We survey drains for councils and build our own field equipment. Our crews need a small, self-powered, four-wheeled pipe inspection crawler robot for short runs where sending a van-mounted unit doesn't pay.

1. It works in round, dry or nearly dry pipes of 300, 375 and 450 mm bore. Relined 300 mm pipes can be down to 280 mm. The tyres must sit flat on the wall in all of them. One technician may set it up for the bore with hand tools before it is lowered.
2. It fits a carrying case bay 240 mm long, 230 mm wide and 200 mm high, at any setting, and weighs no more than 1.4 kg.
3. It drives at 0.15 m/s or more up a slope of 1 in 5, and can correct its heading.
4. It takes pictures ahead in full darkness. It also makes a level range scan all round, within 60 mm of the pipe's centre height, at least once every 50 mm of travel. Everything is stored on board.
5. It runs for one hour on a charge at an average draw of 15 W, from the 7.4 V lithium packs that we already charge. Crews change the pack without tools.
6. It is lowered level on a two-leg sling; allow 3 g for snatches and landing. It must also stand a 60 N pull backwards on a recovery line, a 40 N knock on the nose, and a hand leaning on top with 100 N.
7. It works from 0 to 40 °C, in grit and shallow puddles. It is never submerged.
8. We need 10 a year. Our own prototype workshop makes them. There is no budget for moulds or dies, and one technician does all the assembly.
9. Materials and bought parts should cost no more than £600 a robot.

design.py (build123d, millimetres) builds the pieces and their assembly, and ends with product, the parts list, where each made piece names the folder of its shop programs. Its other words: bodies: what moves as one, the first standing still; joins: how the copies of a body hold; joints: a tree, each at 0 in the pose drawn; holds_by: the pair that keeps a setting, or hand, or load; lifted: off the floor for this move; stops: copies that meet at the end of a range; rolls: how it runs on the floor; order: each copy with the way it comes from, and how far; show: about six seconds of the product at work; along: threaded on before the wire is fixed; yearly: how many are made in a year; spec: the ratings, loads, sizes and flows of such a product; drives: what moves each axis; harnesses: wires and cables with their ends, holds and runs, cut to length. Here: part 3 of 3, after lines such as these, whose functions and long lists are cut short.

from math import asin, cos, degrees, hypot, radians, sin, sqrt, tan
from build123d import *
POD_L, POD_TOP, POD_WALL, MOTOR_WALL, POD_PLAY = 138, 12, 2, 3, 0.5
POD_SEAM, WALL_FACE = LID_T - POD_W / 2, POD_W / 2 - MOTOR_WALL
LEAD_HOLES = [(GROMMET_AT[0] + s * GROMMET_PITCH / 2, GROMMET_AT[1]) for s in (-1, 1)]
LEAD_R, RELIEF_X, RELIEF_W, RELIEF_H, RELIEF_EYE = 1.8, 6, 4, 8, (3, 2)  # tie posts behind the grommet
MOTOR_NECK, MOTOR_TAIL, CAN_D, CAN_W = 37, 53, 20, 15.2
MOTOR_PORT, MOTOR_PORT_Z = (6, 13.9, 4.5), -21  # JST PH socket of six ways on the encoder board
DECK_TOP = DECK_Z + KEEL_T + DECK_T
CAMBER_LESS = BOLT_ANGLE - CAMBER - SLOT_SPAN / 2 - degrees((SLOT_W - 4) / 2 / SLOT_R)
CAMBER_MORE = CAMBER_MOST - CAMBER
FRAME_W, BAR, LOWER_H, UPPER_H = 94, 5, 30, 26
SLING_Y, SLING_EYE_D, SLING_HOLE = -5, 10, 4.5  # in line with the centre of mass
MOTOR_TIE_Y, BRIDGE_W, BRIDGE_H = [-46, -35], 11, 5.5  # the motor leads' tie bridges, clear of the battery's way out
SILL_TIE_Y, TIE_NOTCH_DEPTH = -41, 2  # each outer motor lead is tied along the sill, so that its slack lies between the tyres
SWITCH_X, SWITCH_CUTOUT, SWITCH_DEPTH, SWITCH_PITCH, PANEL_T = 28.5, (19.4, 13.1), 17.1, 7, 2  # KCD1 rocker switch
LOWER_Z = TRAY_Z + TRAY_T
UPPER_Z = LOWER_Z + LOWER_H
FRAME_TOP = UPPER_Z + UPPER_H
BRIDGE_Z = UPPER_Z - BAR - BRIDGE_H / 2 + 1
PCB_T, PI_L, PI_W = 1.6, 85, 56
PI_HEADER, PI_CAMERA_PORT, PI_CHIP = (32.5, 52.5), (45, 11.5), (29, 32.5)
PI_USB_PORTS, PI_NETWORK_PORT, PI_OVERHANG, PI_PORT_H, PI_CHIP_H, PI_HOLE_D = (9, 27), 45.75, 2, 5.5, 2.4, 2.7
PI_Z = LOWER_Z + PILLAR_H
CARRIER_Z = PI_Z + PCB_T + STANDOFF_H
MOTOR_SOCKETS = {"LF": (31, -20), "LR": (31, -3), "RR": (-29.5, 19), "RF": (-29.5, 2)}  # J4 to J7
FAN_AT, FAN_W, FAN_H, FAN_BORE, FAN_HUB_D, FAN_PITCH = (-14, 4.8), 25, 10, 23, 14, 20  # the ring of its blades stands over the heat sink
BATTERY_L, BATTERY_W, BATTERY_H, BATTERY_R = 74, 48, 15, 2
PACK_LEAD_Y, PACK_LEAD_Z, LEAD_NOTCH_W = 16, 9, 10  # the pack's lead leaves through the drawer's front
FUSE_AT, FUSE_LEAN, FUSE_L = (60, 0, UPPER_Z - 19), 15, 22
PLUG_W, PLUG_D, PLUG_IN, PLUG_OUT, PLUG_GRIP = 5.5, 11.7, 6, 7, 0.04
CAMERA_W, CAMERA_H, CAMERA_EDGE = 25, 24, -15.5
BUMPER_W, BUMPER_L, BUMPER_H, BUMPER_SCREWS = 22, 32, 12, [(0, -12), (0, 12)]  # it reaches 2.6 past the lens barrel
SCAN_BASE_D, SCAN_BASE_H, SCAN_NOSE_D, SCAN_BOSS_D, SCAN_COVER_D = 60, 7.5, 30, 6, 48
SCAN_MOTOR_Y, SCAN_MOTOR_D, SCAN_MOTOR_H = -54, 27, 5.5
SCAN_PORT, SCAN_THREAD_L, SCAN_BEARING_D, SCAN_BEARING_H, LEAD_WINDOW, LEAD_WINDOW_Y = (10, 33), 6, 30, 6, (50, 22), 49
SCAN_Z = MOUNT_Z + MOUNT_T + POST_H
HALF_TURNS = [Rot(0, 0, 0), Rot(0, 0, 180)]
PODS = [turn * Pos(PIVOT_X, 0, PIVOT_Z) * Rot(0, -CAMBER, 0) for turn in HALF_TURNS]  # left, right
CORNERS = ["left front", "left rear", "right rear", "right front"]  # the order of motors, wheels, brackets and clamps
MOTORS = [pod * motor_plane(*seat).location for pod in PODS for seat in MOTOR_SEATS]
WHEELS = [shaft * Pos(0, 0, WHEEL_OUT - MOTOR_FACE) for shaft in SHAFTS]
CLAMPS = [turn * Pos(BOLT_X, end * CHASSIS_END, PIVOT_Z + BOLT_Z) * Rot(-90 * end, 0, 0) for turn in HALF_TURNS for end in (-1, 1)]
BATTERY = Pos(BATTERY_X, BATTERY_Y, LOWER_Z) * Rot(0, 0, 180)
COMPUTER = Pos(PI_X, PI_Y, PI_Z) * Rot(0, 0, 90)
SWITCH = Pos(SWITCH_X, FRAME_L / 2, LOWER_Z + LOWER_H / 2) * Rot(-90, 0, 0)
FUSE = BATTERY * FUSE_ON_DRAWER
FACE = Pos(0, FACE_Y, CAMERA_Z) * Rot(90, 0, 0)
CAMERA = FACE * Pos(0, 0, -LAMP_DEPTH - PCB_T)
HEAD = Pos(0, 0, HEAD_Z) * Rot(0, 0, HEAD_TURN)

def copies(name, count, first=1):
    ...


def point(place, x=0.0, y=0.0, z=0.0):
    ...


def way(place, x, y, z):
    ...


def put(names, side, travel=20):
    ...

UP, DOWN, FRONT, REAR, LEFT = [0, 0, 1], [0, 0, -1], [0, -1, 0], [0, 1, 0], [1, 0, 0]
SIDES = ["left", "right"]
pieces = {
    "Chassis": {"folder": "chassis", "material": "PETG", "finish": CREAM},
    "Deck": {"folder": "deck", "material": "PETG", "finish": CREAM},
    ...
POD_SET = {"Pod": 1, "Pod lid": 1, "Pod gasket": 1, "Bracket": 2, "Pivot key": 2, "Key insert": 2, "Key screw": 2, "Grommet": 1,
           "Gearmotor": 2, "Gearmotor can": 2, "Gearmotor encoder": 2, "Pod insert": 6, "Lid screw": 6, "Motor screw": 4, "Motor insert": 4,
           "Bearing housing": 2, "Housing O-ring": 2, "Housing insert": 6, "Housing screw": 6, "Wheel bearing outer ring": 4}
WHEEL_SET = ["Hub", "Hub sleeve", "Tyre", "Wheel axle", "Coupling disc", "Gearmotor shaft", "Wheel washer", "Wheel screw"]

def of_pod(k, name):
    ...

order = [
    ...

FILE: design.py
    *[put(f"@clamp {n}", way(at, 0, 0, -1)) for n, at in enumerate(CLAMPS, 1)],
    *[put(f"@{side} pod", way(at, 1, 0, 0), 60) for side, at in zip(SIDES, PODS)],
    *[put([f"{name}-{a}", f"{name}-{b}"], end, 30)
      for a, b, end in ((1, 4, FRONT), (2, 3, REAR)) for name in ("Bracket", "Pivot key", "Clamp washer", "Clamp nut")],
    *[put(of_pod(k, "Key screw"), way(at, 1, 0, 0), 45) for k, at in enumerate(PODS)],
    *[put(name, way(at, 0, 0, 1), 35) for n, at in enumerate(WHEELS, 1) for name in (f"@wheel {n}", f"Wheel washer-{n}", f"Wheel screw-{n}")],
    put("Deck-1", UP),
    put(copies("Deck insert", 4), UP),
    put(copies("Deck screw", 2), UP),
    {"put": copies("Side tie", 4) + copies("Middle tie", 2), "in_place": "tied"},
    put(copies("Frame spacer", 4), UP),
    put("@tray", UP),
    put("@lower tier", UP, 40),
    put(copies("Tray screw", 4), UP, 45),
    put(["Computer-1", *copies("Computer USB shell", 2), "Computer network shell-1"], UP),
    put("Heat sink-1", UP),
    put(copies("Standoff", 4), UP),
    put("@carrier", UP),
    put(copies("Board screw", 4), UP),
    put("@upper tier", UP, 40),
    put(copies("Frame screw", 4), UP, 40),
    put("@camera head", UP, 70),
    put(copies("Tab screw", 2), UP),
    put("@scanner", UP),
    put(copies("Frame screw", 4, 5), UP, 50),
    # The pack goes in last, in its drawer; its lead and fuse stay outside, on the handle. One plug parts it from the robot, to be charged in place or changed
    put("@drawer", LEFT, FRAME_W),
    put("Thumb screw-1", LEFT),
    put("Battery plug-1", way(FUSE, 0, 0, 1), PLUG_IN + 1),  # it comes on the supply lead, and is only plugged in here
]

# Rails
#   7.4 V, 2 A mean, 5 A peak: battery - Battery lead - 5 A fuse - plug - Supply - J1 - J2 - Switch - main switch, which cuts every rail
#   5 V, 5 A: converter U1 on the carrier; feeds the computer through its header J3, the scanner, the fan and the microcontroller
#   3.3 V, 0.1 A: regulator U5; feeds the encoders, the inertial sensor and the pack's thermistor
#   3.3 V, 0.65 A: the computer's regulator; feeds the camera, and the lamps through their screws
# Loads
#   left motors: bridge U2; they and their encoders by the motor leads on J4 and J5
#   right motors: bridge U3, motor leads on J6 and J7. Both bridges sleep when the microcontroller drops their enable line
#   Each motor is chopped at 0.6 A, which gives 0.14 N m and 2.8 W in a stalled winding; the bridges shut off on a short
#   Stall cut-off: a driven wheel whose encoder shows under 5 rpm for 0.5 s, or under half the speed due to its PWM for 3 s, stops all four
#   for 10 s; the third stop in a minute stands until the operator clears it. A silent encoder counts as a stall, and the microcontroller's
#   watchdog (0.1 s) or the computer's reset line lets R9 pull the enable line low. A stall puts 1.4 J into the motor, a drag 8 J at most
#   scanner with its motor, 0.35 A: resettable 0.75 A fuse, Scanner lead on J8. Camera and lamps: flat cable to the computer
#   fan, 0.1 A: resettable 0.35 A fuse, Fan lead on J9. The pack's thermistor: third wire of Battery lead and Supply, to J1 or the charger
MOTOR_WIRES = [("{}_M1", "AWG26 silicone red", 0.6), ("+3V3", "AWG28 silicone blue", 0.01), ("{}_A", "AWG28 silicone yellow", 0.001),
               ("{}_B", "AWG28 silicone green", 0.001), ("GND", "AWG28 silicone black", 0.01), ("{}_M2", "AWG26 silicone white", 0.6)]
MOTOR_LEADS = [(52, 52, 58), (67, 70, 60), (52, 52, 60), (67, 70, 62)]  # free lengths in the pod, over the camber joint and in the frame
SILL_LEAD = 28  # an outer lead's free length from the sill to its tie bridge
SIDE_X = FRAME_W / 2 + LEAD_R
SCAN_MOTOR_EXIT = Pos(0, SCAN_MOTOR_Y, SCAN_Z - 2) * Rot(0, 0, 35) * Pos(SCAN_MOTOR_D / 2, 0)
SCAN_BOARD_EXIT = Pos(0, 0, SCAN_Z - 2) * Rot(0, 0, -55) * Pos(SCAN_COVER_D / 2, 0)

def motor_harness(k):
    """From the motor's socket past its tie post and through the grommet, up the frame's side and in at its upper window."""
    pod, side, tag = PODS[k // 2], HALF_TURNS[k // 2], list(MOTOR_SOCKETS)[k]
    (hole_y, hole_z), tie_y, (socket_x, socket_y, _) = LEAD_HOLES[k % 2], MOTOR_TIE_Y[k % 2], point(side, *MOTOR_SOCKETS[tag])
    inside = [point(pod, *at) for at in ([(-10.5, -13, -23), (-10, -21, -6)], [(-10.5, 14, -11), (-11.5, 5, -17), (-10, -10, -6)])[k % 2]]
    holds = {"relief": {"tie": f"Pod-{k // 2 + 1}", "at": point(pod, RELIEF_X, hole_y, hole_z), "along": way(pod, 1, 0, 0)},
             "tie": {"tie": "Lower frame-1", "at": point(side, SIDE_X, tie_y, BRIDGE_Z), "along": UP, "after": "Frame screw-4"}}
    if k % 2:
        outside = [point(side, SIDE_X + 3, LEAD_HOLES[0][0] + 2, DECK_TOP - 5), point(side, SIDE_X + 1, tie_y + 2, LOWER_Z + 10)]
    else:
        holds["sill"] = {**holds["tie"], "at": point(side, SIDE_X, SILL_TIE_Y, LOWER_Z + BAR / 2), "along": way(side, 0, 1, 0)}
        outside = [point(side, SIDE_X + 4, hole_y - 3, DECK_TOP), "sill", SILL_LEAD, point(side, SIDE_X, tie_y - 2, LOWER_Z + 12)]
    return {"name": f"{CORNERS[k].capitalize()} motor lead", "after": f"Motor screw-{2 * k + 1}",
            "ends": {"motor": {"on": f"Gearmotor encoder-{k + 1}", "by": "JST PH 6", "row": way(MOTORS[k], 0, 1, 0),
                               "at": point(MOTORS[k], MOTOR_TAIL - MOTOR_PORT[0], 0, MOTOR_PORT_Z), "out": way(MOTORS[k], -1, 0, 0),
                               "keyed": "each lead is tagged with its wheel"},
                     "board": {"board": "Carrier board-1", "ref": f"J{4 + k}", "after": "Frame screw-4",
                               "keyed": "each lead is tagged with the number printed beside its socket"}},
            "holds": holds,
            "runs": [["motor", MOTOR_LEADS[k][0], *inside, "relief"],
                     {"via": ["relief", MOTOR_LEADS[k][1], point(pod, WALL_FACE + MOTOR_WALL / 2, hole_y, hole_z), point(pod, 20, hole_y, hole_z),
                              *outside, "tie"], "cover": "sleeve"},
                     {"via": ["tie", MOTOR_LEADS[k][2], point(side, SIDE_X, tie_y, UPPER_Z + 10),
                              point(side, 44, (tie_y + socket_y) / 2 - 3, FRAME_TOP - BAR - 3),
                              point(side, socket_x + 4, socket_y - 3, FRAME_TOP - BAR), "board"], "cover": "sleeve"}],
            "wires": [[net.format(tag), f"motor.{pin}", f"board.{pin}", wire, amps] for pin, (net, wire, amps) in enumerate(MOTOR_WIRES, 1)]}


harnesses = [
    *[motor_harness(k) for k in range(4)],
    {"name": "Battery lead", "after": "Fuse tie-1",
     "ends": {"pack": {"on": "Battery-1", "by": "lead", "at": point(BATTERY, -BATTERY_L / 2, PACK_LEAD_Y, PACK_LEAD_Z), "out": LEFT, "row": REAR, "pitch": 2.2},
              "fuse": {"on": "Fuse holder-1", "by": "solder", "at": point(FUSE), "out": way(FUSE, 0, 0, -1), "row": REAR, "pitch": 2.2}},
     "runs": [["pack", 54, [47, -17, LOWER_Z + 6], [55, -12, LOWER_Z - 2], [61, -4, LOWER_Z], "fuse"]],
     "wires": [["BAT", "pack.1", "fuse.1", "AWG20 silicone brown", 5], ["GND", "pack.2", "fuse.2", "AWG20 silicone grey", 5],
               ["PACK_TEMP", "pack.3", "fuse.3", "AWG22 silicone white", 0.001]]},
    {"name": "Fan lead", "after": "Fan nut-1",
     "ends": {"fan": {"on": "Fan-1", "by": "lead", "at": [FAN_AT[0] - 6, FAN_AT[1] - FAN_W / 2, CARRIER_Z + PCB_T + FAN_H - 2],
                      "out": FRONT, "row": LEFT, "pitch": 1.2},
              "board": {"board": "Carrier board-1", "ref": "J9"}},
     "runs": [["fan", 45, [-24, -22, FRAME_TOP - 8], [-31, -35, FRAME_TOP - 4], "board"]],
     "wires": [["FAN_5V", "fan.1", "board.1", "AWG28 silicone red", 0.1], ["GND", "fan.2", "board.2", "AWG28 silicone black", 0.1]]},
    {"name": "Supply", "after": "Battery plug-1",
     "ends": {"fuse": {"on": "Fuse holder-1", "drawn": "Battery plug-1", "by": "MR30", "at": point(FUSE, 0, 0, FUSE_L + PLUG_OUT),
                       "out": way(FUSE, 0, 0, 1), "row": REAR},
              "board": {"board": "Carrier board-1", "ref": "J1"}},
     "holds": {"tie": {"tie": "Upper frame-1", "at": [FRAME_W / 2 + 2.1, -30, FRAME_TOP - BAR / 2], "along": FRONT}},
     "runs": [["fuse", 41, [50, -5, FRAME_TOP - 8], [51, -16, FRAME_TOP - 5], "tie", 52, [48, -46, FRAME_TOP - 6], [41, -53, FRAME_TOP - 10], "board"]],
     "wires": [["BAT_FUSED", "fuse.1", "board.3", "AWG20 silicone red", 5], ["GND", "fuse.2", "board.2", "AWG20 silicone black", 5],
               ["PACK_TEMP", "fuse.3", "board.1", "AWG22 silicone black", 0.001]]},
    {"name": "Switch", "after": "Frame screw-4",
     "ends": {"switch": {"on": "Main switch-1", "by": "solder", "at": point(SWITCH, 0, 0, -SWITCH_DEPTH), "out": FRONT, "row": [1, 0, 0], "pitch": SWITCH_PITCH},
              "board": {"board": "Carrier board-1", "ref": "J2"}},
     # Two ties keep it up under the side bar, clear of the battery drawer
     "holds": {name: {"tie": "Lower frame-1", "at": [(FRAME_W - BAR) / 2, y, UPPER_Z - BAR - 2.1], "along": FRONT} for name, y in (("rear", 22), ("front", -16))},
     "runs": [["switch", 37, [37, 38, PI_Z - 1], "rear", 38, "front", 76, [54, -31, PI_Z - 1], [54, -49, PI_Z - 1],
               [52, -55, UPPER_Z + 2], [43, -48, UPPER_Z + 9], "board"]],
     "wires": [["BAT_FUSED", "switch.1", "board.1", "AWG20 silicone red", 5], ["BAT_ON", "switch.2", "board.2", "AWG20 silicone red", 5]]},
    {"name": "Scanner lead", "after": "Board screw-4",  # the pin order at the scanner is assumed
     "ends": {"scanner": {"on": "Scanner base-1", "by": "JST PH 4", "at": [*SCAN_PORT, SCAN_Z + SCAN_BASE_H / 2], "out": REAR, "row": [-1, 0, 0],
                          "after": "Frame screw-8"},
              "board": {"board": "Carrier board-1", "ref": "J8"}},
     "runs": [["scanner", 55, [14, 47, SCAN_Z], [22, 48, FRAME_TOP - 8], "board"]],
     "wires": [[net, f"scanner.{pin}", f"board.{pin}", f"AWG26 silicone {colour}", amps] for pin, (net, colour, amps) in
               enumerate([("SCAN_5V", "red", 0.35), ("SCAN_TX", "black", 0.001), ("GND", "black", 0.35), ("SCAN_PWM", "black", 0.001)], 1)]},
    {"name": "Scanner motor lead", "after": "Scanner base-1",  # comes fitted to the scanner
     "ends": {"motor": {"on": "Scanner base-1", "by": "lead", "at": point(SCAN_MOTOR_EXIT), "out": way(SCAN_MOTOR_EXIT, 1, 0, 0), "row": UP, "pitch": 1.2},
              "board": {"on": "Scanner base-1", "by": "lead", "at": point(SCAN_BOARD_EXIT), "out": way(SCAN_BOARD_EXIT, 1, 0, 0), "row": UP, "pitch": 1.2}},
     "runs": [["motor", 31, [17, -33, SCAN_Z - 2], "board"]],
     "wires": [[net, f"motor.{pin}", f"board.{pin}", f"AWG26 silicone {colour}", 0.15] for pin, (net, colour) in
               enumerate([("SCAN_M1", "red"), ("SCAN_M2", "black")], 1)]},
    {"name": "Camera cable", "after": "Heat sink-1",
     "ends": {"computer": {"on": "Computer-1", "by": "FFC 15", "at": point(COMPUTER, *PI_CAMERA_PORT, PCB_T + PI_PORT_H), "out": UP, "row": [1, 0, 0]},
              "camera": {"on": "Camera-1", "by": "FFC 15", "at": point(CAMERA, 0, CAMERA_EDGE, -PCB_T - 1.2), "out": DOWN, "row": [1, 0, 0], "after": "Tab screw-1"}},
     "runs": [["computer", 125, [3, 5, CARRIER_Z - 2], [-1, -30, PI_Z + 9], [0, -66, LOWER_Z + 12], [0, -86, DECK_TOP + 1], "camera"]],
     "cables": [{"kind": "FFC 15-way 1.0 pitch", "from": "computer", "to": "camera", "amps": 0.65}]},
]

product = {
    "name": "Pipe inspection crawler robot",
    "yearly": 10,
    "pieces": pieces,
    "bodies": {
        "chassis": ["Chassis-1"],
        **{f"{side} pod": [copy for name in POD_SET for copy in of_pod(k, name)] for k, side in enumerate(SIDES)},
        **{f"{corner} wheel": [f"{name}-{n}" for name in WHEEL_SET] + copies("Wheel bearing inner ring", 2, 2 * n - 1) for n, corner in enumerate(CORNERS, 1)},
        "scanner head": ["Scanner head-1", "Scanner window-1"],
    },
    "joins": [
        # The knurled brass inserts are melted in with a hot tip, not pressed cold
        *[[insert, "Chassis-1", "press"] for insert in copies("Chassis insert", 2)],
        *[[insert, "Deck-1", "press"] for insert in copies("Deck insert", 4)],
        *[[insert, "Lower frame-1", "press"] for insert in copies("Frame insert", 4)],
        *[[insert, "Upper frame-1", "press"] for insert in copies("Frame insert", 6, 5)],
        *[[insert, "Camera back-1", "press"] for insert in copies("Face insert", 4)],
        *[[insert, "Bumper-1", "press"] for insert in copies("Bumper insert", 2)],
        *[[insert, "Battery guard-1", "press"] for insert in copies("Guard insert", 5)],
        *[[insert, f"Pod-{k + 1}", "press"] for k in (0, 1) for kind in ("Pod", "Key", "Motor", "Housing") for insert in of_pod(k, f"{kind} insert")],
        *[[f"Clamp bolt-{n}", f"Backing plate-{n}", "press"] for n in range(1, 5)],
        *[[f"Pivot key-{n}", f"Bracket-{n}", "glue"] for n in range(1, 5)],
        *[[f"{name}-{n}", f"Hub-{n}", "glue"] for name in ("Tyre", "Hub sleeve") for n in range(1, 5)],
        *[[f"Wheel bearing outer ring-{n}", f"Bearing housing-{(n + 1) // 2}", "press"] for n in range(1, 9)],
        *[[tie, held, "tie"] for tie in copies("Side tie", 4) + copies("Middle tie", 2) for held in ("Chassis-1", "Deck-1")],
        ["Battery pad-1", "Battery drawer-1", "glue"],  # this and the gaskets by their self-adhesive backs
        *[[f"Pod gasket-{n}", f"Pod-{n}", "glue"] for n in (1, 2)],
        *[[shell, "Computer-1", "solder"] for shell in copies("Computer USB shell", 2) + ["Computer network shell-1"]],
        ["Battery plug-1", "Fuse holder-1", "press"],  # held by its sprung contacts and pulled by hand
        ["Camera lens-1", "Camera-1", "glue"],
        *[[f"Lamp {part}-{n}", f"Lamp-{n}", "glue"] for part in ("optic", "photocell") for n in (1, 2)],
        ["Fuse tie-1", "Fuse holder-1", "tie"],
        ["Fuse tie-1", "Battery drawer-1", "tie"],
        ["Heat sink-1", "Computer-1", "glue"],  # by its thermal tape
        ["Main switch-1", "Lower frame-1", "snap"],  # its own two stepped barbs aren't drawn
    ],
    "joints": [
        # Camber of 18 to 46 degrees: the slots are longer, but the pods meet their stops first. The clamp nuts take 0.3 N m above their own drag.
        # Both brackets of a pod are clamped between washer and end plate, and the pod is screwed to their keys; one pair is named
        *[{"name": f"{side} camber", "type": "hinge", "on": "chassis", "moves": f"{side} pod", "at": point(PODS[k]), "axis": way(PODS[k], 0, -1, 0),
           "range": [CAMBER_LESS, CAMBER_MORE], "lifted": True, "holds_by": [f"Clamp washer-{2 * k + 1}", f"Bracket-{2 * k + 1}"]} for k, side in enumerate(SIDES)],
        *[{"name": f"{corner} wheel", "type": "hinge", "on": f"{SIDES[k // 2]} pod", "moves": f"{corner} wheel", "at": point(WHEELS[k]),
           "axis": way(WHEELS[k], 0, 0, 1 if k < 2 else -1)} for k, corner in enumerate(CORNERS)],
        {"name": "scanner", "type": "hinge", "on": "chassis", "moves": "scanner head", "at": point(HEAD), "axis": UP},
    ],
    "stops": [
        *[{"joint": f"{side} camber", "at": CAMBER_LESS, "between": [f"Bracket-{n}", f"Clamp bolt-{n}"]} for side, n in zip(SIDES, (1, 3))],
        *[{"joint": f"{side} camber", "at": CAMBER_MORE, "between": [f"Pod-{n}", "Chassis-1"]} for n, side in enumerate(SIDES, 1)],
    ],
    "drives": [
        *[{"joint": f"{corner} wheel", "by": [f"Gearmotor-{n}", f"Gearmotor shaft-{n}"], "rated": 0.06, "peak": 0.14, "speed": 480}
          for n, corner in enumerate(CORNERS, 1)],
        {"joint": "scanner", "by": ["Scanner base-1", "Scanner head-1"], "rated": 0.003, "peak": 0.01, "speed": 2520},
    ],
    "rolls": {"along": FRONT, "wheels": [[f"{corner} wheel", f"Tyre-{n}"] for n, corner in enumerate(CORNERS, 1)]},
    "harnesses": harnesses,
    "order": order,
    "show": [
        {"move": {"left camber": 16, "right camber": 16}, "seconds": 0.8},
        {"move": {"left camber": 0, "right camber": 0}, "seconds": 0.8},
        {"light": True, "seconds": 0.3},
        {"move": {"roll": 250, "scanner": 1080}, "seconds": 2.2, "steady": True},
        {"move": {"roll": 0, "scanner": 2160}, "seconds": 2.2, "steady": True},
    ],
    "spec": {"grams": 1250, "volts": 7.4, "watts": 15, "run_hours": 1, "use": "vehicle", "celsius": [0, 40],
             "loads": [*({"joint": f"{side} camber", "newton_metres": 1} for side in SIDES),
                       {"on": "Recovery eye-1", "newtons": 60, "way": REAR},
                       {"on": "Upper frame-1", "newtons": 20, "way": UP, "at": [(BAR - FRAME_W) / 2, SLING_Y, FRAME_TOP - BAR]},  # one leg of the sling at 3 g
                       {"on": "Camera plate-1", "newtons": 40, "way": REAR, "at": point(FACE)},  # driven into a blockage at full speed
                       {"on": "Bumper-1", "newtons": 40, "way": REAR, "at": point(FACE, 0, 0, BUMPER_H)},  # the same on the bumper's rim
                       {"on": "Scanner base-1", "newtons": 100, "way": DOWN}]},  # a hand leaning on it
}
